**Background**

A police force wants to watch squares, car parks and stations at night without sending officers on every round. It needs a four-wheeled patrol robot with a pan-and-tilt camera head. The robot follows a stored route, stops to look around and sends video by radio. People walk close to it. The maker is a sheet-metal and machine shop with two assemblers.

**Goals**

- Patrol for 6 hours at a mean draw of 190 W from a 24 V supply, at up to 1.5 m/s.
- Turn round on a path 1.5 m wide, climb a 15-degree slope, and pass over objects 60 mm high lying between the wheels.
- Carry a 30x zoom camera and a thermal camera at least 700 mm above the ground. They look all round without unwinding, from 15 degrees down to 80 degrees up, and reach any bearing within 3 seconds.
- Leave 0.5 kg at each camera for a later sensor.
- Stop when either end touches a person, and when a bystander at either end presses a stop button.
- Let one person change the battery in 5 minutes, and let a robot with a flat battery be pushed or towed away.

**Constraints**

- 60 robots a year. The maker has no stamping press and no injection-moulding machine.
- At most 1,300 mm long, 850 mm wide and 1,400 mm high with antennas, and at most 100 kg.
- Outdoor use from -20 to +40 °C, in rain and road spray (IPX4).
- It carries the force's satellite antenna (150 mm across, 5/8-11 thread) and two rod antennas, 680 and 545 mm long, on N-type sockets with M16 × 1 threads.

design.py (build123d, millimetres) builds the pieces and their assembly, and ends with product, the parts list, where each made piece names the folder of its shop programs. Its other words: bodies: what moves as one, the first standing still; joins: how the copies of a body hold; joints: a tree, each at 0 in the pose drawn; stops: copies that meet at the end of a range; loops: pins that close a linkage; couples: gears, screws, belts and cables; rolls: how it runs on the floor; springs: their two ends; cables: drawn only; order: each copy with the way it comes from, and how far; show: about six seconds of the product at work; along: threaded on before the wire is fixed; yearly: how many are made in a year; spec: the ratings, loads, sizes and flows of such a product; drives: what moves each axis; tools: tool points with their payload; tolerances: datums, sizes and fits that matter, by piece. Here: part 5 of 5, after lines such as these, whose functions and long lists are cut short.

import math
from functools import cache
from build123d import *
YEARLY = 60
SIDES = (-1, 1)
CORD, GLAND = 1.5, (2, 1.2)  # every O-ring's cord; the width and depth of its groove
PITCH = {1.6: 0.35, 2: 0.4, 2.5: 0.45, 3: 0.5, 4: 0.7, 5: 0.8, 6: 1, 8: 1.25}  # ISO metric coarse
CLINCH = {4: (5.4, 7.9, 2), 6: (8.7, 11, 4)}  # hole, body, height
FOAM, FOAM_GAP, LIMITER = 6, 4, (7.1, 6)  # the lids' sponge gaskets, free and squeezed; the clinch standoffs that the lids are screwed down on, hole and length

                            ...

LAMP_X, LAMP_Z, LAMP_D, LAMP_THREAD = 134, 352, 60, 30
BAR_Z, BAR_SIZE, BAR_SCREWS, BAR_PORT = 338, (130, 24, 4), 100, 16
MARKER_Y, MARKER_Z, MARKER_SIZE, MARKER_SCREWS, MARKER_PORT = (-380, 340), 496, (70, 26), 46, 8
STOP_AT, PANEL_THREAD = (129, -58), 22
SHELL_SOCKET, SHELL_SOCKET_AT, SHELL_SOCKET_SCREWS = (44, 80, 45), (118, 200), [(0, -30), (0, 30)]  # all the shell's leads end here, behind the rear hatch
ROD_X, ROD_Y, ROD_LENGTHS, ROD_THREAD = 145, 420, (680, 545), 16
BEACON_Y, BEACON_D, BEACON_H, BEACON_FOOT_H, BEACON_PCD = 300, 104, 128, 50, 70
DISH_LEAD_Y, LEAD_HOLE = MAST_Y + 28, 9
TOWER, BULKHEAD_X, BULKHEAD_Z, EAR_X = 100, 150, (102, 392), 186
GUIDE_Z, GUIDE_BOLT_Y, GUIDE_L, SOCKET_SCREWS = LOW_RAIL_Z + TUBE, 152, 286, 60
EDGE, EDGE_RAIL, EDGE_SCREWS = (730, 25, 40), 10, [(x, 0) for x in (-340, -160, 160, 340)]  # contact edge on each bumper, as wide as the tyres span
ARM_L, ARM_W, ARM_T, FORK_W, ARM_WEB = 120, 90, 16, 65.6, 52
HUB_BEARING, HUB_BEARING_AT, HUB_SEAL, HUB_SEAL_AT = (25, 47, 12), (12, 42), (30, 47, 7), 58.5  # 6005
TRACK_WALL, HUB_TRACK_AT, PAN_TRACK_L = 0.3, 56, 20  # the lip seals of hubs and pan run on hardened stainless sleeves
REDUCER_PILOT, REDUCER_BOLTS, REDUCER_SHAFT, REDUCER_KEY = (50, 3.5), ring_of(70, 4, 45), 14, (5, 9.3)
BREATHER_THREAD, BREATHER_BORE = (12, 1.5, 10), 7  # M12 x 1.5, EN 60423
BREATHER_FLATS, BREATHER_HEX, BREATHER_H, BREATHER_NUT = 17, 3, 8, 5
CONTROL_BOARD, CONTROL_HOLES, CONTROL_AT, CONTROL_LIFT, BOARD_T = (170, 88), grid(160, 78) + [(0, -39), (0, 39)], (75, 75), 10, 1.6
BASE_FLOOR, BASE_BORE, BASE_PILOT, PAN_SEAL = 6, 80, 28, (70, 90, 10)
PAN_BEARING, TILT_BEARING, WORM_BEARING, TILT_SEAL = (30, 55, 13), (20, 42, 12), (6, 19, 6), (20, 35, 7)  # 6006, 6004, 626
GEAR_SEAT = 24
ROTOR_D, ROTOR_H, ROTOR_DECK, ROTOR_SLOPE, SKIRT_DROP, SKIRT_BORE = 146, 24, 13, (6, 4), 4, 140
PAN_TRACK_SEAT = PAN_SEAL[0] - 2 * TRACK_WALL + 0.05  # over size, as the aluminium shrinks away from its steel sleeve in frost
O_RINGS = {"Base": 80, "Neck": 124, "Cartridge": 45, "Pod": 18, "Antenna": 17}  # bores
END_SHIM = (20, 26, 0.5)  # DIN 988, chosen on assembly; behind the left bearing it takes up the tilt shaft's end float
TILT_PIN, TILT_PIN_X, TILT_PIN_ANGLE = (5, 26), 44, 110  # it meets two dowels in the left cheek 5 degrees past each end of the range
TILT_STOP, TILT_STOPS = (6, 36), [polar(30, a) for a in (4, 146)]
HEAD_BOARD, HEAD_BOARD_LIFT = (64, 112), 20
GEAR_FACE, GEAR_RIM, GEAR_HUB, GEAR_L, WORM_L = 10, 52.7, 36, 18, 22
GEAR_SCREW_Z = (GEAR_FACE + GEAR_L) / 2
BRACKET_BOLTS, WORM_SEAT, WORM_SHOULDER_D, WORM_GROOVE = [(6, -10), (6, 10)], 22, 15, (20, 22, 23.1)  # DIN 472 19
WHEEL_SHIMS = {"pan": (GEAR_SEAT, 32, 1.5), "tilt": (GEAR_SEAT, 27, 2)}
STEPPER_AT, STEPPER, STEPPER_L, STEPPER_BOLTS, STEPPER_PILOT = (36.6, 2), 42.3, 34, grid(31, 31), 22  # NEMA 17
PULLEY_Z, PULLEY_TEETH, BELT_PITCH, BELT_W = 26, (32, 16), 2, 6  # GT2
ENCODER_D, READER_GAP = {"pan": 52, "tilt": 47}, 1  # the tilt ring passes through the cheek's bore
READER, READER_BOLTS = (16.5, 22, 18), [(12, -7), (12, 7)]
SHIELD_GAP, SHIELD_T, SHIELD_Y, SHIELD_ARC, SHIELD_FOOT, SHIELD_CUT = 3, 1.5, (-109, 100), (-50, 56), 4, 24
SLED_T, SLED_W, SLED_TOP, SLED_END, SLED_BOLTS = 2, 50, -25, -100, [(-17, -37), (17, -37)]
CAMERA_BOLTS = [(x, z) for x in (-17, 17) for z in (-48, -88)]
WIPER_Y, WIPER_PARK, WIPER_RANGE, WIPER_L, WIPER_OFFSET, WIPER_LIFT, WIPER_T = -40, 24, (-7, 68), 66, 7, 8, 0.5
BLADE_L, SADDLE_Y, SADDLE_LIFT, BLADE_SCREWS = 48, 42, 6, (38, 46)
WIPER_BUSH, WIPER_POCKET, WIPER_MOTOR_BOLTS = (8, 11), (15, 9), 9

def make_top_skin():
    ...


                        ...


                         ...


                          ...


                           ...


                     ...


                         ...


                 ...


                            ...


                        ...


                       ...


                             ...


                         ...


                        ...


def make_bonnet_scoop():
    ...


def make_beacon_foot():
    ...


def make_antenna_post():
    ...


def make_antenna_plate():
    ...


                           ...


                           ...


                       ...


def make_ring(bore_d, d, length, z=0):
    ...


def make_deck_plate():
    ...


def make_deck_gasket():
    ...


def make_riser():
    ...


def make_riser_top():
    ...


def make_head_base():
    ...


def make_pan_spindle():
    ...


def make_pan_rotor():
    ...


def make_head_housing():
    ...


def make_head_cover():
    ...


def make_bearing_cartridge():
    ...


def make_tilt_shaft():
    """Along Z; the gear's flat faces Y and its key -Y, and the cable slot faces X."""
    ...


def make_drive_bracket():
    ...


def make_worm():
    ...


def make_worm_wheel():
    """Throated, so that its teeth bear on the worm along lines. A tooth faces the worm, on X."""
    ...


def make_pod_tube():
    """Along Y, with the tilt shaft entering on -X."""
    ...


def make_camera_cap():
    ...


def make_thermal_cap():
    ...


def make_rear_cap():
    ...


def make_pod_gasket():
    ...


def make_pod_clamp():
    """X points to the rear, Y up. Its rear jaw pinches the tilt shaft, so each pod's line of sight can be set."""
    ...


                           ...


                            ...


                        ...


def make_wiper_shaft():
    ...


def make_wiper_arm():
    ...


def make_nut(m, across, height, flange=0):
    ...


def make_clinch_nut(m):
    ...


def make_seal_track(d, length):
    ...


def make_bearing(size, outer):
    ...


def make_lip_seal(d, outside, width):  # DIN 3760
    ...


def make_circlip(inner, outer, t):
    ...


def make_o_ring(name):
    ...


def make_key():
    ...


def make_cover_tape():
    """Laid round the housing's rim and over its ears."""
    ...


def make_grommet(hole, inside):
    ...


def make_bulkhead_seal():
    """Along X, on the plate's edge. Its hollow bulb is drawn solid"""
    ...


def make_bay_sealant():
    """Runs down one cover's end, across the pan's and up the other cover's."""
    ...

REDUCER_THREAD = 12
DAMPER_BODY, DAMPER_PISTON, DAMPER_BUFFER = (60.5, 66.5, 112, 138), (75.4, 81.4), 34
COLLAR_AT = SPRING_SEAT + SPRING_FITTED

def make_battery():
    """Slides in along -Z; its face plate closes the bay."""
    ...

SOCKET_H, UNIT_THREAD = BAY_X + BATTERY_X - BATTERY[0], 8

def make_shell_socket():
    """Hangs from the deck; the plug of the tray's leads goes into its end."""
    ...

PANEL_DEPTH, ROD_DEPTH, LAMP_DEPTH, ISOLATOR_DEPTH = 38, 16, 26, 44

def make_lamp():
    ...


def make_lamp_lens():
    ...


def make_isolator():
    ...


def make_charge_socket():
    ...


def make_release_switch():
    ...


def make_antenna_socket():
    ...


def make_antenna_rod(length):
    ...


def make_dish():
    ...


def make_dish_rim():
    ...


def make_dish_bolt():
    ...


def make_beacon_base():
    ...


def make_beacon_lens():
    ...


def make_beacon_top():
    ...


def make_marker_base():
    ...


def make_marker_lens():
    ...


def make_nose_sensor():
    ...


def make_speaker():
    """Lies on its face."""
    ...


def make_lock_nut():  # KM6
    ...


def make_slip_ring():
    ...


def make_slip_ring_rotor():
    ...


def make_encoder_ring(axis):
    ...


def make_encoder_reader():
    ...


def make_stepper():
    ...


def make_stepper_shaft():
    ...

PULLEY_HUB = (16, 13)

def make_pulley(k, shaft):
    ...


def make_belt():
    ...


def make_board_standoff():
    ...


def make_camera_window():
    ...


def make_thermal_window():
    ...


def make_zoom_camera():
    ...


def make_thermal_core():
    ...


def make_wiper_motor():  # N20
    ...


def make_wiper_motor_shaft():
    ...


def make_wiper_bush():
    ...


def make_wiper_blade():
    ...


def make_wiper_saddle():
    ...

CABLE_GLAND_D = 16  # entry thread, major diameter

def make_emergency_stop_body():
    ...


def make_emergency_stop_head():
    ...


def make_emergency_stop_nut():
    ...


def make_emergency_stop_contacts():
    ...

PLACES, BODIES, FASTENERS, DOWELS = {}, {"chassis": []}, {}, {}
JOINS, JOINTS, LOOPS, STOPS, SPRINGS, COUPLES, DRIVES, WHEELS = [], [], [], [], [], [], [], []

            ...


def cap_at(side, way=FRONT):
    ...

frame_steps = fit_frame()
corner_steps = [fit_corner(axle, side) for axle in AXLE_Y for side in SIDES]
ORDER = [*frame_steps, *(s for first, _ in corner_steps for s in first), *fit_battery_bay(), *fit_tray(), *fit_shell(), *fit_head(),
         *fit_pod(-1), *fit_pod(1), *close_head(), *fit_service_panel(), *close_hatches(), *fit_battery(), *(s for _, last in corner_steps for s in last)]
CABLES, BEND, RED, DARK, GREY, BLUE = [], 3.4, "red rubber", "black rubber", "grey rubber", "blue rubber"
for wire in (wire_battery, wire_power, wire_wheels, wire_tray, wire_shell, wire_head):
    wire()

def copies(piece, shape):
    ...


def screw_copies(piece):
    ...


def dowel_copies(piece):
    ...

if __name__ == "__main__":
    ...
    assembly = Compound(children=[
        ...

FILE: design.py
        *copies("Bay sealant", make_bay_sealant()),  # Bay sealant
        *copies("Bulkhead seal", make_bulkhead_seal()),  # Bulkhead seal
        *copies("Clinch standoff M5", make_ring(5, *LIMITER)),  # Clinch standoff M5
        *copies("Battery gasket", make_battery_gasket()),  # Battery gasket
        *copies("Battery", make_battery()),  # Battery
        *copies("Top skin", make_top_skin()),  # Top skin
        *copies("Left side panel", make_left_side_panel()),  # Left side panel
        *copies("Left fender", make_left_fender()),  # Left fender
        *copies("Left skirt", make_left_skirt()),  # Left skirt
        *copies("Right side panel", make_right_side_panel()),  # Right side panel
        *copies("Right fender", make_right_fender()),  # Right fender
        *copies("Right skirt", make_right_skirt()),  # Right skirt
        *copies("Sill", make_sill()),  # Sill
        *copies("Sill rib", make_sill_rib()),  # Sill rib
        *copies("Shell socket", make_shell_socket()),  # Shell socket
        *copies("Clinch nut M4", make_clinch_nut(4)),  # Clinch nut M4
        *copies("Deck doubler", make_deck_doubler()),  # Deck doubler
        *copies("Lamp", make_lamp()),  # Lamp
        *copies("Lamp lens", make_lamp_lens()),  # Lamp lens
        *copies("Lamp nut", make_nut(LAMP_THREAD, 36, 4)),  # Lamp nut
        *copies("Long antenna socket", make_antenna_socket()),  # Long antenna socket
        *copies("Long antenna", make_antenna_rod(ROD_LENGTHS[0])),  # Long antenna
        *copies("Antenna nut", make_nut(ROD_THREAD, 19, 2.5)),  # Antenna nut
        *copies("Antenna O-ring", make_o_ring("Antenna")),  # Antenna O-ring
        *copies("Marker base", make_marker_base()),  # Marker base
        *copies("Marker lens", make_marker_lens()),  # Marker lens
        *copies("Short antenna socket", make_antenna_socket()),  # Short antenna socket
        *copies("Short antenna", make_antenna_rod(ROD_LENGTHS[1])),  # Short antenna
        *copies("Emergency stop body", make_emergency_stop_body()),  # Emergency stop body
        *copies("Emergency stop head", make_emergency_stop_head()),  # Emergency stop head
        *copies("Emergency stop nut", make_emergency_stop_nut()),  # Emergency stop nut
        *copies("Emergency stop contacts", make_emergency_stop_contacts()),  # Emergency stop contacts
        *copies("Charge socket", make_charge_socket()),  # Charge socket
        *copies("Brake release", make_release_switch()),  # Brake release
        *copies("Panel nut", make_nut(PANEL_THREAD, 26, 3)),  # Panel nut
        *copies("Isolator", make_isolator()),  # Isolator
        *copies("Nose sensor", make_nose_sensor()),  # Nose sensor
        *copies("Bonnet scoop", make_bonnet_scoop()),  # Bonnet scoop
        *copies("Speaker", make_speaker()),  # Speaker
        *copies("Speaker gasket", make_speaker_gasket()),  # Speaker gasket
        *copies("Deck grommet", make_grommet(LEAD_HOLE, 3.1)),  # Deck grommet
        *copies("Beacon foot", make_beacon_foot()),  # Beacon foot
        *copies("Beacon base", make_beacon_base()),  # Beacon base
        *copies("Beacon lens", make_beacon_lens()),  # Beacon lens
        *copies("Beacon top", make_beacon_top()),  # Beacon top
        *copies("Antenna post", make_antenna_post()),  # Antenna post
        *copies("Antenna plate", make_antenna_plate()),  # Antenna plate
        *copies("Satellite antenna", make_dish()),  # Satellite antenna
        *copies("Antenna rim", make_dish_rim()),  # Antenna rim
        *copies("Antenna bolt", make_dish_bolt()),  # Antenna bolt
        *copies("Hatch gasket", make_hatch_gasket()),  # Hatch gasket
        *copies("Hatch cover", make_hatch_cover()),  # Hatch cover
        *copies("Clinch standoff M4", make_ring(4, *LIMITER)),  # Clinch standoff M4
        *copies("Service gasket", make_service_gasket()),  # Service gasket
        *copies("Service panel", make_service_panel()),  # Service panel
        *copies("Deck plate", make_deck_plate()),  # Deck plate
        *copies("Riser", make_riser()),  # Riser
        *copies("Riser top", make_riser_top()),  # Riser top
        *copies("Head base", make_head_base()),  # Head base
        *copies("Pan spindle", make_pan_spindle()),  # Pan spindle
        *copies("Pan rotor", make_pan_rotor()),  # Pan rotor
        *copies("Head housing", make_head_housing()),  # Head housing
        *copies("Pan seal", make_lip_seal(*PAN_SEAL)),  # Pan seal
        *copies("Pan seal track", make_seal_track(PAN_SEAL[0], PAN_TRACK_L)),  # Pan seal track
        *copies("Drive bracket", make_drive_bracket()),  # Drive bracket
        *copies("Worm", make_worm()),  # Worm
        *copies("Worm bearing inner ring", make_bearing(WORM_BEARING, False)),  # Worm bearing inner ring
        *copies("Worm bearing outer ring", make_bearing(WORM_BEARING, True)),  # Worm bearing outer ring
        *copies("Stepper", make_stepper()),  # Stepper
        *copies("Stepper shaft", make_stepper_shaft()),  # Stepper shaft
        *copies("Worm pulley", make_pulley(0, 6)),  # Worm pulley
        *copies("Motor pulley", make_pulley(1, 5)),  # Motor pulley
        *copies("Belt", make_belt()),  # Belt
        *copies("Worm circlip", make_circlip(16, WORM_GROOVE[0], 1)),  # Worm circlip
        *copies("Worm wheel", make_worm_wheel()),  # Worm wheel
        *copies("Key", make_key()),  # Key
        *copies("Pan wheel shim", make_ring(*WHEEL_SHIMS["pan"])),  # Pan wheel shim
        *copies("Tilt wheel shim", make_ring(*WHEEL_SHIMS["tilt"])),  # Tilt wheel shim
        *copies("End shim", make_ring(*END_SHIM)),  # End shim
        *copies("Pan bearing inner ring", make_bearing(PAN_BEARING, False)),  # Pan bearing inner ring
        *copies("Pan bearing outer ring", make_bearing(PAN_BEARING, True)),  # Pan bearing outer ring
        *copies("Spindle nut", make_lock_nut()),  # Spindle nut
        *copies("Encoder ring", make_encoder_ring("pan")),  # Encoder ring
        *copies("Tilt encoder ring", make_encoder_ring("tilt")),  # Tilt encoder ring
        *copies("Encoder reader", make_encoder_reader()),  # Encoder reader
        *copies("Bonded seal M3", make_ring(3.1, 6.4, 1)),  # Bonded seal M3
        *copies("Bonded seal M4", make_ring(4.1, 7, 1)),  # Bonded seal M4
        *copies("Neck O-ring", make_o_ring("Neck")),  # Neck O-ring
        *copies("Tilt shaft", make_tilt_shaft()),  # Tilt shaft
        *copies("Bearing cartridge", make_bearing_cartridge()),  # Bearing cartridge
        *copies("Tilt bearing inner ring", make_bearing(TILT_BEARING, False)),  # Tilt bearing inner ring
        *copies("Tilt bearing outer ring", make_bearing(TILT_BEARING, True)),  # Tilt bearing outer ring
        *copies("Tilt seal", make_lip_seal(*TILT_SEAL)),  # Tilt seal
        *copies("Cartridge O-ring", make_o_ring("Cartridge")),  # Cartridge O-ring
        *copies("Head cover", make_head_cover()),  # Head cover
        *copies("Cover tape", make_cover_tape()),  # Cover tape
        *copies("Insert", make_ring(3, 4, 4, -4)),  # Insert
        *copies("Board standoff", make_board_standoff()),  # Board standoff
        *copies("Head board", make_head_board()),  # Head board
        *copies("Slip ring", make_slip_ring()),  # Slip ring
        *copies("Slip ring rotor", make_slip_ring_rotor()),  # Slip ring rotor
        *copies("Base O-ring", make_o_ring("Base")),  # Base O-ring
        *copies("Deck gasket", make_deck_gasket()),  # Deck gasket
        *copies("Washer M6", make_ring(6.4, 12, 1.6)),  # Washer M6
        *copies("Camera cap", make_camera_cap()),  # Camera cap
        *copies("Camera sled", make_camera_sled()),  # Camera sled
        *copies("Camera window", make_camera_window()),  # Camera window
        *copies("Zoom camera", make_zoom_camera()),  # Zoom camera
        *copies("Wiper motor", make_wiper_motor()),  # Wiper motor
        *copies("Wiper motor shaft", make_wiper_motor_shaft()),  # Wiper motor shaft
        *copies("Wiper bush", make_wiper_bush()),  # Wiper bush
        *copies("Wiper shaft", make_wiper_shaft()),  # Wiper shaft
        *copies("Wiper arm", make_wiper_arm()),  # Wiper arm
        *copies("Wiper blade", make_wiper_blade()),  # Wiper blade
        *copies("Wiper saddle", make_wiper_saddle()),  # Wiper saddle
        *copies("Washer M3", make_ring(3.2, 7, 0.5)),  # Washer M3
        *copies("Pod gasket", make_pod_gasket()),  # Pod gasket
        *copies("Pod clamp", make_pod_clamp()),  # Pod clamp
        *copies("Pod tube", make_pod_tube()),  # Pod tube
        *copies("Pod O-ring", make_o_ring("Pod")),  # Pod O-ring
        *copies("Rear cap", make_rear_cap()),  # Rear cap
        *copies("Shield spacer", make_ring(3.2, 6, SHIELD_GAP)),  # Shield spacer
        *copies("Right sunshield", make_right_sunshield()),  # Right sunshield
        *copies("Thermal cap", make_thermal_cap()),  # Thermal cap
        *copies("Thermal window", make_thermal_window()),  # Thermal window
        *copies("Thermal core", make_thermal_core()),  # Thermal core
        *copies("Left sunshield", make_left_sunshield()),  # Left sunshield
        *dowel_copies("Dowel 2x10"),  # Dowel 2x10
        *dowel_copies("Dowel 3x12"),  # Dowel 3x12
        *dowel_copies("Dowel 4x12"),  # Dowel 4x12
        *dowel_copies("Dowel 5x26"),  # Dowel 5x26
        *dowel_copies("Dowel 6x36"),  # Dowel 6x36
        *screw_copies("Button screw M3x12"),  # Button screw M3x12
        *screw_copies("Button screw M3x5"),  # Button screw M3x5
        *screw_copies("Button screw M3x6"),  # Button screw M3x6
        *screw_copies("Button screw M3x8"),  # Button screw M3x8
        *screw_copies("Button screw M4x10"),  # Button screw M4x10
        *screw_copies("Button screw M4x8"),  # Button screw M4x8
        *screw_copies("Button screw M5x8"),  # Button screw M5x8
        *screw_copies("Button screw M6x16"),  # Button screw M6x16
        *screw_copies("Button screw M6x35"),  # Button screw M6x35
        *screw_copies("Button screw M6x40"),  # Button screw M6x40
        *screw_copies("Cap screw M1.6x4"),  # Cap screw M1.6x4
        *screw_copies("Cap screw M3x14"),  # Cap screw M3x14
        *screw_copies("Cap screw M3x20"),  # Cap screw M3x20
        *screw_copies("Cap screw M4x10"),  # Cap screw M4x10
        *screw_copies("Cap screw M4x14"),  # Cap screw M4x14
        *screw_copies("Cap screw M4x16"),  # Cap screw M4x16
        *screw_copies("Cap screw M4x25"),  # Cap screw M4x25
        *screw_copies("Cap screw M4x60"),  # Cap screw M4x60
        *screw_copies("Cap screw M5x30"),  # Cap screw M5x30
        *screw_copies("Cap screw M6x14"),  # Cap screw M6x14
        *screw_copies("Cap screw M6x18"),  # Cap screw M6x18
        *screw_copies("Hexagon bolt M8x12"),  # Hexagon bolt M8x12
        *screw_copies("Pan screw M2x3"),  # Pan screw M2x3
        *screw_copies("Set screw M2.5x6"),  # Set screw M2.5x6
        *screw_copies("Set screw M3x4"),  # Set screw M3x4
        *screw_copies("Set screw M3x5"),  # Set screw M3x5
        *screw_copies("Set screw M4x6"),  # Set screw M4x6
        *screw_copies("Sunk screw M3x10"),  # Sunk screw M3x10
        *screw_copies("Sunk screw M3x14"),  # Sunk screw M3x14
        *screw_copies("Sunk screw M4x10"),  # Sunk screw M4x10
        *screw_copies("Sunk screw M4x12"),  # Sunk screw M4x12
        *screw_copies("Tapping screw 4.2x13"),  # Tapping screw 4.2x13
        *screw_copies("Tapping screw 4.2x9.5"),  # Tapping screw 4.2x9.5
    ])


def thread(male, m, start, end, pitch=None):
    return {"male": male, "d": m, "pitch": pitch or PITCH[m], "from": list(start), "to": list(end)}


def tapped_at(m, at, z0, z1): return [thread(False, m, (x, y, z0), (x, y, z1)) for x, y in at]
def barrel_thread(m, pitch, depth): return [thread(True, m, (0, 0, 0), (0, 0, -depth), pitch)]
def nut_thread(m, pitch, height): return [thread(False, m, (0, 0, 0), (0, 0, height), pitch)]


def made(material, finish, *names, **more):
    return {name: {"folder": name.lower().replace(" ", "_"), "material": material, "finish": finish, **more} for name in names}


def bought(sold_as, material, finish, grams, threads=None, **more):
    return {"bought": sold_as, "material": material, "finish": finish, "grams": grams, **({"threads": threads} if threads else {}), **more}


HARD_DOWELS = {TILT_PIN: 4, TILT_STOP: 8}  # the tilt's stop pins and their grams
WHITE, BLACK, SHEET_ALLOY, BAR_ALLOY = "#ecebe6 paint", "black paint", "aluminium 5052-H32", "aluminium 6061-T6"
GEAR_MOTOR = "brushless servo gear motor 60 mm, 24 V 300 W, 4000 rpm, planetary reducer 40:1, spring brake, 1000-line encoder"
WHEEL, DAMPER, STEPPER_17 = "pneumatic wheel 13x4.00-6 on a four-bolt rim", "coil-over damper 150 mm, stroke 36, with bump stop", "stepper motor NEMA 17 with keyed socket, 34 long, 1.3 A, 0.26 N m"
LAMP, MARKER, BEACON = "sealed LED lamp 60 mm, 24 V 3 W", "sealed LED side marker 70 mm, 24 V 0.5 W", "sealed LED police beacon 100 mm, 24 V 5 W"
STOP, NYLON_GLAND = "emergency stop button 22 mm, 30 mm head, twist release, 3 NC", "cable gland M16 x 1.5, cable 4.5 to 10 mm, nylon, IP68"
SLIP_RING, N20 = "capsule slip ring 22 mm, 18 ways of 2 A, Ethernet", "micro metal gear motor N20, 12 V, 30 rpm, encoder"
EDGE_SOLD, DISH = "safety contact edge 25 x 40, 730 long, normally open with 8k2 end resistor, on its rail", "GNSS survey antenna 150 mm, 5/8-11 thread, TNC"
BLADE = "wiper blade 48 mm on a rocking saddle"
CAMERA_THREADS = [thread(False, 3, (x, SLED_TOP, z), (x, SLED_TOP + 5, z)) for x, z in CAMERA_BOLTS]

UNITS_SOLD = {"Computer": ("fanless computer with inertial unit and audio amplifier, 12 V 25 W", "black paint", 1200),
              "Servo driver": ("dual brushless servo driver 24 V, 2 x 25 A peak, CAN, two-channel safe torque off, safe direction and safely limited speed inputs", "black paint", 520),
              "Contactor": ("DC contactor 100 A with mirror contact and precharge, coil 24 V 2 W", "grey plastic", 400),
              "Safety relay": ("two-channel safety relay 24 V, force-guided, 3 NO and 1 NC of 6 A, cross-short detection, monitored reset", "#e0b400 plastic", 250),
              "Edge relay": ("safety relay for two 8k2 contact edges, 24 V, one force-guided output for each, automatic reset", "#e0b400 plastic", 180),
              "Brake reserve": ("back-up module 24 V 2 A with LiFePO4 cells of 1.5 Ah, charger, fuse, protection and thermistor", "black plastic", 450),
              "Stabiliser": ("DC-DC converter 18 to 36 V in, 24 V 6 A out", "aluminium", 220),
              "Brake chopper": ("shunt regulator 30 V with braking resistor, 300 W for 60 s", "aluminium", 300),
              "Fuse block": ("fuse block with negative bus, 80 A main and blade fuses", "black plastic", 220),
              "Converter": ("DC-DC converter 24 V to 12 V, 10 A", "aluminium", 300), "Ethernet switch": ("Ethernet switch, 5 ports, 12 V 2 W", "grey paint", 180),
              "Radio": ("4G and Wi-Fi radio router, 12 V 6 W", "grey paint", 240), "Satellite receiver": ("RTK satellite receiver, 12 V 2 W", "aluminium", 160)}

product = {
    "name": "Police patrol robot",
    "yearly": YEARLY,
    "pieces": {
        **made(SHEET_ALLOY, WHITE, "Top skin", "Left side panel", "Right side panel", "Left fender", "Right fender", "Left skirt", "Right skirt",
               "Sill", "Sill rib", "Hatch cover", "Service panel", "Left sunshield", "Right sunshield", "Antenna plate"),
        **made(SHEET_ALLOY, BLACK, "Belly pan", "Battery cover", "Socket cover", "Deck plate", "Riser top"),
        **made(SHEET_ALLOY, "aluminium", "Tray", "Head bridge", "Battery guide", "Camera sled", "Deck doubler"),
        **made("PA12", WHITE, "Bonnet scoop", "Beacon foot", "Head cover"),
        **made("mild steel S235", BLACK, "Front bulkhead", "Rear bulkhead", "Skid plate", "Top rail", "Low rail", "Tower web", "Bumper beam", "Bumper stay", "Rear stay", "Bumper", "Tow eye"),
        **made(BAR_ALLOY, "black anodised", "Wishbone", "Upright"),
        **made(BAR_ALLOY, "aluminium", "Drive bracket", "Pod clamp", "Bearing cartridge", "Damper sleeve", "Crush sleeve", "Bearing spacer"),
        **made(BAR_ALLOY, WHITE, "Head base", "Pan rotor", "Camera cap", "Thermal cap", "Rear cap", "Antenna post"),
        **made("aluminium 6063-T6", BLACK, "Riser"),
        **made("aluminium 6063-T6", WHITE, "Pod tube"),
        **made("aluminium A356", WHITE, "Head housing"),
        **made("steel C45", "zinc steel", "Stub axle"),
        **made("alloy steel 42CrMo4", "steel", "Worm"),
        **made("stainless steel 303", "stainless steel", "Pan spindle", "Tilt shaft", "Wiper shaft"),
        **made("stainless spring steel 301", "stainless steel", "Wiper arm", flexible=True),
        **made("acetal (POM)", "white plastic", "Pivot bush", "Battery runner"),
        **made("spring steel", "red paint", "Spring"),
        **made("foam", "white rubber", "Pod gasket"),  # closed-cell silicone sponge
        **made("foam", "black rubber", "Hatch gasket", "Service gasket", "Battery gasket"),  # soft closed-cell silicone sponge
        **made("silicone", "black rubber", "Deck gasket", "Speaker gasket"),
        **made("FR4", "green", "Control board", "Head board"),
        **{name: {"bought": f"{standard} {size}", "finish": "stainless steel"} for name, (standard, _, _, size) in FASTENERS.items()},
        **{f"Clinch nut M{m}": {"bought": f"CLINCH M{m}"} for m in CLINCH},
        **{name: {"bought": "ISO2338 {}x{}".format(*size)} for name, size in DOWELS.items() if size not in HARD_DOWELS},
        **{name: bought("hardened dowel pin {} m6 x {}, steel, ISO 8734 / DIN 6325".format(*size), "hardened steel, 60 HRC", "ground steel", HARD_DOWELS[size])
           for name, size in DOWELS.items() if size in HARD_DOWELS},
        "Clinch standoff": {"bought": f"STANDOFF M3x{CONTROL_LIFT}"},
        **{f"Clinch standoff M{m}": {"bought": f"STANDOFF M{m}x{LIMITER[1]}"} for m in (4, 5)},
        "Weld nut M6": bought("hexagon weld nut M6, DIN 929", "steel", BLACK, 3, nut_thread(6, 1, 5)),
        **{f"Washer M{m}": {"bought": f"ISO7089 M{m}", "finish": "stainless steel"} for m in (3, 6)},
        **{f"Bonded seal M{m}": bought(f"bonded seal M{m}, {size} x 1, nitrile", "steel", "zinc steel", 0.2) for m, size in ((3, "3.1 x 6.4"), (4, "4.1 x 7"))},
        "Shell shim": bought("slotted shim 20 x 30 for M6, from a set of 1 to 5 thick", "aluminium", "aluminium", 3.6),
        "Shim ring": bought("shim ring DIN 988 8 x 14 x 1", "stainless steel", "stainless steel", 0.8),
        "End shim": bought("shim ring DIN 988 {} x {} x {}, from a set".format(*END_SHIM), "stainless steel", "stainless steel", 0.8),
        **{f"{axis.title()} wheel shim": bought("laminated shim ring {} x {} x {}, peels in layers of 0.05".format(*WHEEL_SHIMS[axis]), "stainless steel", "stainless steel", grams)
           for axis, grams in (("pan", 4), ("tilt", 2))},
        "Bulkhead seal": bought("self-adhesive EPDM sponge edge seal for 3 mm plate, hollow bulb 6 x 6", "foam", "black rubber", 10),
        "Bay sealant": bought("bead of polyurethane seam sealant", "polyurethane rubber", "black rubber", 16),
        "Drain valve": bought("one-way rubber drain valve for a 9 mm hole, 2 mm panel", "rubber EPDM", "black rubber", 0.3),
        "Breather": bought("screw-in membrane vent M12x1.5 with O-ring, IP68, 4 l/min at 70 mbar", "PA6", "black plastic", 2, barrel_thread(*BREATHER_THREAD)),
        "Breather nut": bought("hex lock nut M12x1.5, nylon", "PA6", "grey plastic", 0.8, nut_thread(*BREATHER_THREAD[:2], BREATHER_NUT)),
        "Sill tape": bought("self-adhesive closed-cell EPDM foam tape 8 x 6", "foam", "black rubber", 20),
        **{f"{name} seal track": bought(f"hardened stainless shaft sleeve {d} x {TRACK_WALL}, plunge-ground", "stainless steel 420", "ground steel", grams)
           for name, d, grams in (("Hub", HUB_SEAL[0], 2.4), ("Pan", PAN_SEAL[0], 10))},
        "Worm wheel": bought("throated worm wheel, module 1, 50 teeth, for a 16 mm worm, bore 24 with keyway", "phosphor bronze", "bronze", 170,
                             [thread(False, 4, (-GEAR_HUB / 2, 0, GEAR_SCREW_Z), (-GEAR_SEAT / 2, 0, GEAR_SCREW_Z))]),
        "Edge rail": bought(EDGE_SOLD, "aluminium", "black anodised", 250, tapped_at(4, EDGE_SCREWS, 0, UNIT_THREAD)),
        "Contact edge": bought(EDGE_SOLD, "rubber EPDM", "black rubber", 310),
        "Key": bought("parallel key DIN6885 A 4 x 4 x 14, steel C45", "steel C45", "steel", 1.6),
        "Cover tape": bought("self-adhesive closed-cell foam tape 3 x 1.5", "foam", "white rubber", 1),
        "Insert": {"bought": "INSERT M3x4"},
        **{f"{name} O-ring": {"bought": f"ORING {d}x{CORD}"} for name, d in O_RINGS.items()},
        **{f"{name} bearing {ring} ring": {"bought": f"BEARING {size}"} for name, size in (("Hub", 6005), ("Tilt", 6004), ("Worm", 626)) for ring in ("inner", "outer")},
        **{f"Pan bearing {ring} ring": bought("ball bearing 6006-2RS, 30 x 55 x 13", "bearing steel", "steel", grams) for ring, grams in (("inner", 40), ("outer", 76))},
        **{f"{name} seal": bought(f"rotary shaft seal {d} x {big} x {w}, type A, nbr", "rubber NBR", "black rubber", grams)
           for name, (d, big, w), grams in (("Hub", HUB_SEAL, 12), ("Pan", PAN_SEAL, 42), ("Tilt", TILT_SEAL, 8))},
        **{f"Shoulder screw 8x{n}": bought(f"shoulder screw 8 x {n}, M6, ISO 7379, 12.9, zinc flake ISO 10683", "alloy steel", "zinc flake", 0.4 * n + 7, [thread(True, 6, (0, 0, -n), (0, 0, -n - 11))]) for n in (ARM_W, TOWER)},
        "Flange lock nut": bought("flange lock nut M6, DIN 6926", "steel", "zinc steel", 3.5, nut_thread(6, 1, 7)),
        "Hub circlip": bought("bore circlip DIN 472 47 x 1.75", "spring steel", "blackened steel", 6, flexible=True),
        "Axle circlip": bought("shaft circlip DIN 471 25 x 1.2", "spring steel", "blackened steel", 2, flexible=True),
        "Worm circlip": bought("bore circlip DIN 472 19 x 1", "spring steel", "blackened steel", 1, flexible=True),
        "Spindle nut": bought("bearing lock nut KM6, M30x1.5, self-locking", "steel", "steel", 43, nut_thread(30, 1.5, 7)),
        "Hub cap": bought("rubber plug for a 20 mm hole", "rubber EPDM", "black rubber", 3),
        "Tube plug": bought("tube plug 40 x 40 x 2", "LDPE", "black plastic", 10),
        "Rail plug": bought("tube plug 25 x 25 x 1.5", "LDPE", "black plastic", 4),
        "Cable gland body": bought(NYLON_GLAND, "PA6", "grey plastic", 3.3, [thread(True, CABLE_GLAND_D, (0, 0, 1), (0, 0, -7), 1.5)]),
        "Cable gland seal": bought(NYLON_GLAND, "rubber", "black rubber", 1),
        "Cable gland dome nut": bought(NYLON_GLAND, "PA6", "grey plastic", 2.1),
        "Cable gland locknut": bought(NYLON_GLAND, "PA6", "grey plastic", 1.3, [thread(False, CABLE_GLAND_D, (0, 0, -2), (0, 0, -7), 1.5)]),
        "Deck grommet": bought("rubber grommet for a 9 mm hole and a 3 mm lead, 2 mm panel", "rubber EPDM", "black rubber", 0.5),
        "Tyre": bought(WHEEL, "rubber NR", "black rubber", 1500),
        "Rim": bought(WHEEL, "aluminium", "aluminium", 600),
        "Wheel reducer": bought(GEAR_MOTOR, "steel", "aluminium", 900, tapped_at(5, REDUCER_BOLTS, 0, -REDUCER_THREAD)),
        "Reducer shaft": bought(GEAR_MOTOR, "steel", "steel", 90),
        "Wheel motor": bought(GEAR_MOTOR, "aluminium", BLACK, 850),
        "Wheel brake": bought(GEAR_MOTOR, "steel", "grey paint", 300),
        "Wheel encoder": bought(GEAR_MOTOR, "PA6", "black plastic", 60),
        "Damper body": bought(DAMPER, "aluminium", "black anodised", 90, [thread(True, 24, (0, 0, DAMPER_BODY[2]), (0, 0, DAMPER_BODY[3]), 1)]),
        "Damper rod": bought(DAMPER, "steel", "chrome", 75),
        "Bump stop": bought(DAMPER, "rubber NR", "black rubber", 3),
        "Spring collar": bought("spring preload collar M24x1", "aluminium", "aluminium", 10, [thread(False, 24, (0, 0, COLLAR_AT - 3), (0, 0, COLLAR_AT + 5), 1)]),
        "Collar lock ring": bought("lock ring M24x1 for a spring collar", "aluminium", "aluminium", 3, [thread(False, 24, (0, 0, COLLAR_AT + 5), (0, 0, COLLAR_AT + 8), 1)]),
        "Battery": bought("slide-in LiFePO4 battery pack 24 V 50 Ah, with 100 A fuse, protection and thermistor", "steel case", "#30343a paint", 12000),
        "Battery socket": bought("blind-mate battery socket, 2 poles, 100 A, IP67 when mated, potted leads", "PBT", "black plastic", 110, tapped_at(4, [(s * SOCKET_SCREWS / 2, 0) for s in SIDES], 0, UNIT_THREAD)),
        **{name: bought(sold_as, "PBT" if "plastic" in finish else "aluminium", finish, grams) for name, (sold_as, finish, grams) in UNITS_SOLD.items()},
        "Lamp": bought(LAMP, "aluminium", "chrome", 85, barrel_thread(LAMP_THREAD, 1.5, LAMP_DEPTH)),
        "Lamp lens": bought(LAMP, "glass", "#d9c3a5 plastic", 15),  # clear, over a warm-white diode
        "Lamp nut": bought("hex lock nut M30x1.5", "brass", "nickel", 14, nut_thread(LAMP_THREAD, 1.5, 4)),
        "Marker base": bought(MARKER, "ABS", "black plastic", 16, tapped_at(3, [(s * MARKER_SCREWS / 2, 0) for s in SIDES], 0, 7)),
        "Marker lens": bought(MARKER, "PC", "#c8350f plastic", 10),
        "Emergency stop body": bought(STOP, "PA6", "black plastic", 14, barrel_thread(PANEL_THREAD, 1.5, 13)),
        "Emergency stop head": bought(STOP, "PA6", "#c81e28 plastic", 9),
        "Emergency stop nut": bought(STOP, "PA6", "grey plastic", 4, [thread(False, PANEL_THREAD, (0, 0, -8), (0, 0, -2), 1.5)]),
        "Emergency stop contacts": bought(STOP, "PA6", "grey plastic", 28),
        "Isolator": bought("sealed flange-mounted battery isolator switch, 100 A, two M8 studs with boots", "PA6", "black plastic", 110),
        "Charge socket": bought("capped charge socket 22 mm, 24 V 15 A, fused, with a break contact that the plug opens", "zinc", "nickel", 45, barrel_thread(PANEL_THREAD, 1, 12)),
        "Brake release": bought("sealed key switch 22 mm, 1 NO and 1 NC, 24 V 3 A", "zinc", "nickel", 50, barrel_thread(PANEL_THREAD, 1, 12)),
        "Shell socket": bought("keyed modular socket, 15 poles, USB and 3 coax", "PBT", "grey plastic", 140, tapped_at(4, SHELL_SOCKET_SCREWS, 0, -UNIT_THREAD)),
        "Panel nut": bought("hex lock nut M22x1", "brass", "nickel", 6, nut_thread(PANEL_THREAD, 1, 3)),
        **{name: bought(f"glass-fibre rod antenna {length} mm on an N bulkhead socket", "glass fibre", "#55595a plastic", length // 4) for name, length in zip(("Long antenna", "Short antenna"), ROD_LENGTHS)},
        **{f"{name} socket": bought(f"glass-fibre rod antenna {length} mm on an N bulkhead socket", "brass", "nickel", 80, barrel_thread(ROD_THREAD, 1, ROD_DEPTH))
           for name, length in zip(("Long antenna", "Short antenna"), ROD_LENGTHS)},
        "Antenna nut": bought("hex lock nut M16x1, 19 across flats, 2.5 high", "brass", "nickel", 3, nut_thread(ROD_THREAD, 1, 2.5)),
        "Satellite antenna": bought(DISH, "ASA", "#e6e0d8 plastic", 375, nut_thread(15.875, 2.309, 16)),
        "Antenna rim": bought(DISH, "rubber EPDM", "#3a3630 rubber", 5),
        "Antenna bolt": bought("hexagon bolt 5/8-11 x 5/8", "stainless steel", "stainless steel", 50, barrel_thread(15.875, 2.309, 16)),
        "Beacon base": bought(BEACON, "ABS", "white plastic", 170, tapped_at(4, ring_of(BEACON_PCD, 3, 90), 0, 12)),
        "Beacon lens": bought(BEACON, "PC", "#2a2a8c plastic", 110),
        "Beacon top": bought(BEACON, "PC", "#c9c6dc plastic", 40),
        "Nose sensor": bought("driving camera and range sensor bar, USB, 5 V 2 W, with a fail-safe contact that is closed while 1.5 m ahead are clear", "ABS", "black plastic", 70, tapped_at(3, [(s * BAR_SCREWS / 2, 0) for s in SIDES], 0, 3.6)),
        "Speaker": bought("weatherproof loudspeaker 100 mm, 8 ohm 15 W", "steel", "black plastic", 330),
        "Slip ring": bought(SLIP_RING, "PBT", "black plastic", 36),
        "Slip ring rotor": bought(SLIP_RING, "PBT", "black plastic", 6),
        **{name: bought(f"magnetic encoder ring {ENCODER_D[axis]}, bore 24, absolute", "stainless steel", "steel", grams)
           for name, axis, grams in (("Encoder ring", "pan", 47), ("Tilt encoder ring", "tilt", 37))},
        "Encoder reader": bought("magnetic encoder reader, absolute 18 bit, 3.3 V", "aluminium", "black anodised", 14, tapped_at(3, READER_BOLTS, 0, 8)),
        "Stepper": bought(STEPPER_17, "laminated steel", BLACK, 210, tapped_at(3, STEPPER_BOLTS, 0, -4.5)),
        "Stepper shaft": bought(STEPPER_17, "stainless steel 303", "ground steel", 10),
        **{name: bought(f"timing pulley GT2, {teeth} teeth, 6 mm belt, bore {d}", "aluminium 6061", "aluminium", teeth / 4, [thread(False, 3, (d / 2, 0, 12), (hub / 2, 0, 12))])
           for name, teeth, d, hub in zip(("Worm pulley", "Motor pulley"), PULLEY_TEETH, (6, 5), PULLEY_HUB)},
        "Belt": bought("timing belt round-tooth 2 mm, 6 wide, endless, 122 long, 61 teeth", "rubber", "black rubber", 1),
        "Board standoff": bought("hexagon standoff M3 x 20, male-female", "brass", "nickel", 4,
                                 [thread(True, 3, (0, 0, 0), (0, 0, -6)), thread(False, 3, (0, 0, HEAD_BOARD_LIFT), (0, 0, HEAD_BOARD_LIFT - 7))]),
        "Shield spacer": bought("nylon spacer 3.2 x 6 x 3", "PA6", "white plastic", 0.1),
        "Camera window": bought("coated window glass 3 mm, black border", "glass", "#0c0f14 plastic", 45),  # clear in the middle
        "Thermal window": bought("infrared window 44 x 3, chalcogenide glass, hard-coated", "glass", "#0c0d0e plastic", 24),
        "Zoom camera": bought("30x zoom block camera 1920 x 1080, Ethernet, 12 V 5 W", "steel", "black plastic", 270, CAMERA_THREADS),
        "Thermal core": bought("thermal camera core 640 x 480, 19 mm lens, Ethernet, 12 V 2 W", "aluminium", "black anodised", 150, CAMERA_THREADS),
        "Wiper motor": bought(N20, "steel", "steel", 13, tapped_at(1.6, [(s * WIPER_MOTOR_BOLTS / 2, 0) for s in SIDES], 0, -2.5)),
        "Wiper motor shaft": bought(N20, "steel", "steel", 1),
        "Wiper bush": bought("flanged shaft bush 6 x 8 with O-ring", "bronze", "nickel", 5),
        "Wiper blade": bought(BLADE, "rubber EPDM", "grey rubber", 1),
        "Wiper saddle": bought(BLADE, "stainless steel", "stainless steel", 1.5, tapped_at(2, [(0, y) for y in BLADE_SCREWS], SADDLE_LIFT, SADDLE_LIFT - 2)),
    },
    "tolerances": {"Pan rotor": {"features": [{"at": xyz((PAN_TRACK_SEAT / 2, 0, -SKIRT_DROP - PAN_TRACK_L / 2)), "size": "h7"}]}},
    "bodies": BODIES,
    "joins": JOINS,
    "joints": JOINTS,
    "loops": LOOPS,
    "stops": STOPS,
    "springs": SPRINGS,
    "couples": COUPLES,
    "drives": DRIVES,
    "rolls": {"along": [0, -1, 0], "wheels": WHEELS},
    "tools": [{"on": cap, "at": xyz(cap_at(side).position), "payload_kg": 0.5} for cap, side in (("Camera cap-1", -1), ("Thermal cap-1", 1))],
    # Rails. Battery, 20 to 29 V: through isolator and 80 A fuse, 62 A rated and 104 A peak, on 16 mm2 cores. The charge socket lies on the battery's side of the isolator.
    #   Drives: through the contactor and its precharge to the two servo drivers, 50 A peak each, on 6 mm2 cores. The chopper holds this rail under 30 V when they brake.
    #   24 V control: the stabiliser, 6 A, to the control board, which feeds lights (0.6 A), brakes (1.2 A), both relays, contactor's coil and the head (2 A on each of two rails).
    #     Every branch that leaves the board has a fast fuse of its own, 0.25 to 2 A.
    #   24 V reserve: the back-up module, charged from the control rail, feeds only the brake release, for an hour.
    #   12 V body: the converter, 10 A, to computer, Ethernet switch, radio and satellite receiver. 5 V and 3.3 V: regulators on each board.
    #   12 V head: the head board's converter, 1.5 A, to the cameras. The wiper's bridge has its own regulator, on the head's motor rail.
    # Wheel motors (25 A peak) and encoders: one channel of a servo driver each, by one hybrid cable through a gland in the tray. Its brake cores go on to the control board.
    # Servo drivers and control board: CAN from the computer. Nose sensor and loudspeaker: USB and audio from the computer.
    # Stop buttons: in series in both channels of the safety relay. A plugged-in charger and the brake release each break the relay's supply.
    #   Its contacts cut, with no processor: 1, the contactor's coil and the drivers' first torque-off input; 2, their second one and the brakes, which close;
    #   3, the head's motor rail, and with it pan, tilt and wiper. It pulls in again only on a reset pulse through the contactor's mirror contact.
    # Contact edges: each on an input of the edge relay, which takes a press, a cut lead and a crushed one alike. The front one takes "forward" from the drivers,
    #   the rear one "backward": they stop at once, keep their power, and can drive away from what was touched.
    # Speed: the drivers hold every wheel to 0.2 m/s, from which the robot stops in 19 of the edge's 30 mm down a wet 15-degree slope. They allow more only with all wheels running forward,
    #   and only while the nose sensor's contact says that the way is clear.
    # Brake release: its key feeds the four brakes from the reserve, through a third contact of each stop button, so that a robot with no pack can be pushed or towed.
    # Pan and tilt steppers (1.3 A): two drivers on the head board, a lead each. Pan and tilt encoders: its SPI inputs, a lead each.
    # Wiper motor and its encoder: the head board's bridge, by a lead through the tilt shaft. Each camera: 12 V and Ethernet by a lead beside it.
    # Slip ring: camera rail, motor rail and RS-485 from the control board, and two Ethernet links from the switch.
    # Shell socket: lights, the stop buttons' three circuits, the nose sensor, and the antennas' coax from radio and receiver, in one plug.
    "cables": CABLES,
    "order": ORDER,
    "show": [{"move": {"roll": 600}, "seconds": 1.5}, {"move": {"pan": 70, "tilt": 30}, "seconds": 1}, {"move": {"pan": -70, "tilt": 60}, "seconds": 2},
             {"move": {"pan": 0, "tilt": 0}, "seconds": 1}, {"move": {"wiper": WIPER_RANGE[1]}, "seconds": 0.4}, {"move": {"wiper": WIPER_RANGE[0]}, "seconds": 0.5}, {"move": {"wiper": 0, "roll": 0}, "seconds": 1}],
    "spec": {"grams": 83000,
             "volts": 24, "watts": 190, "run_hours": 6},
}
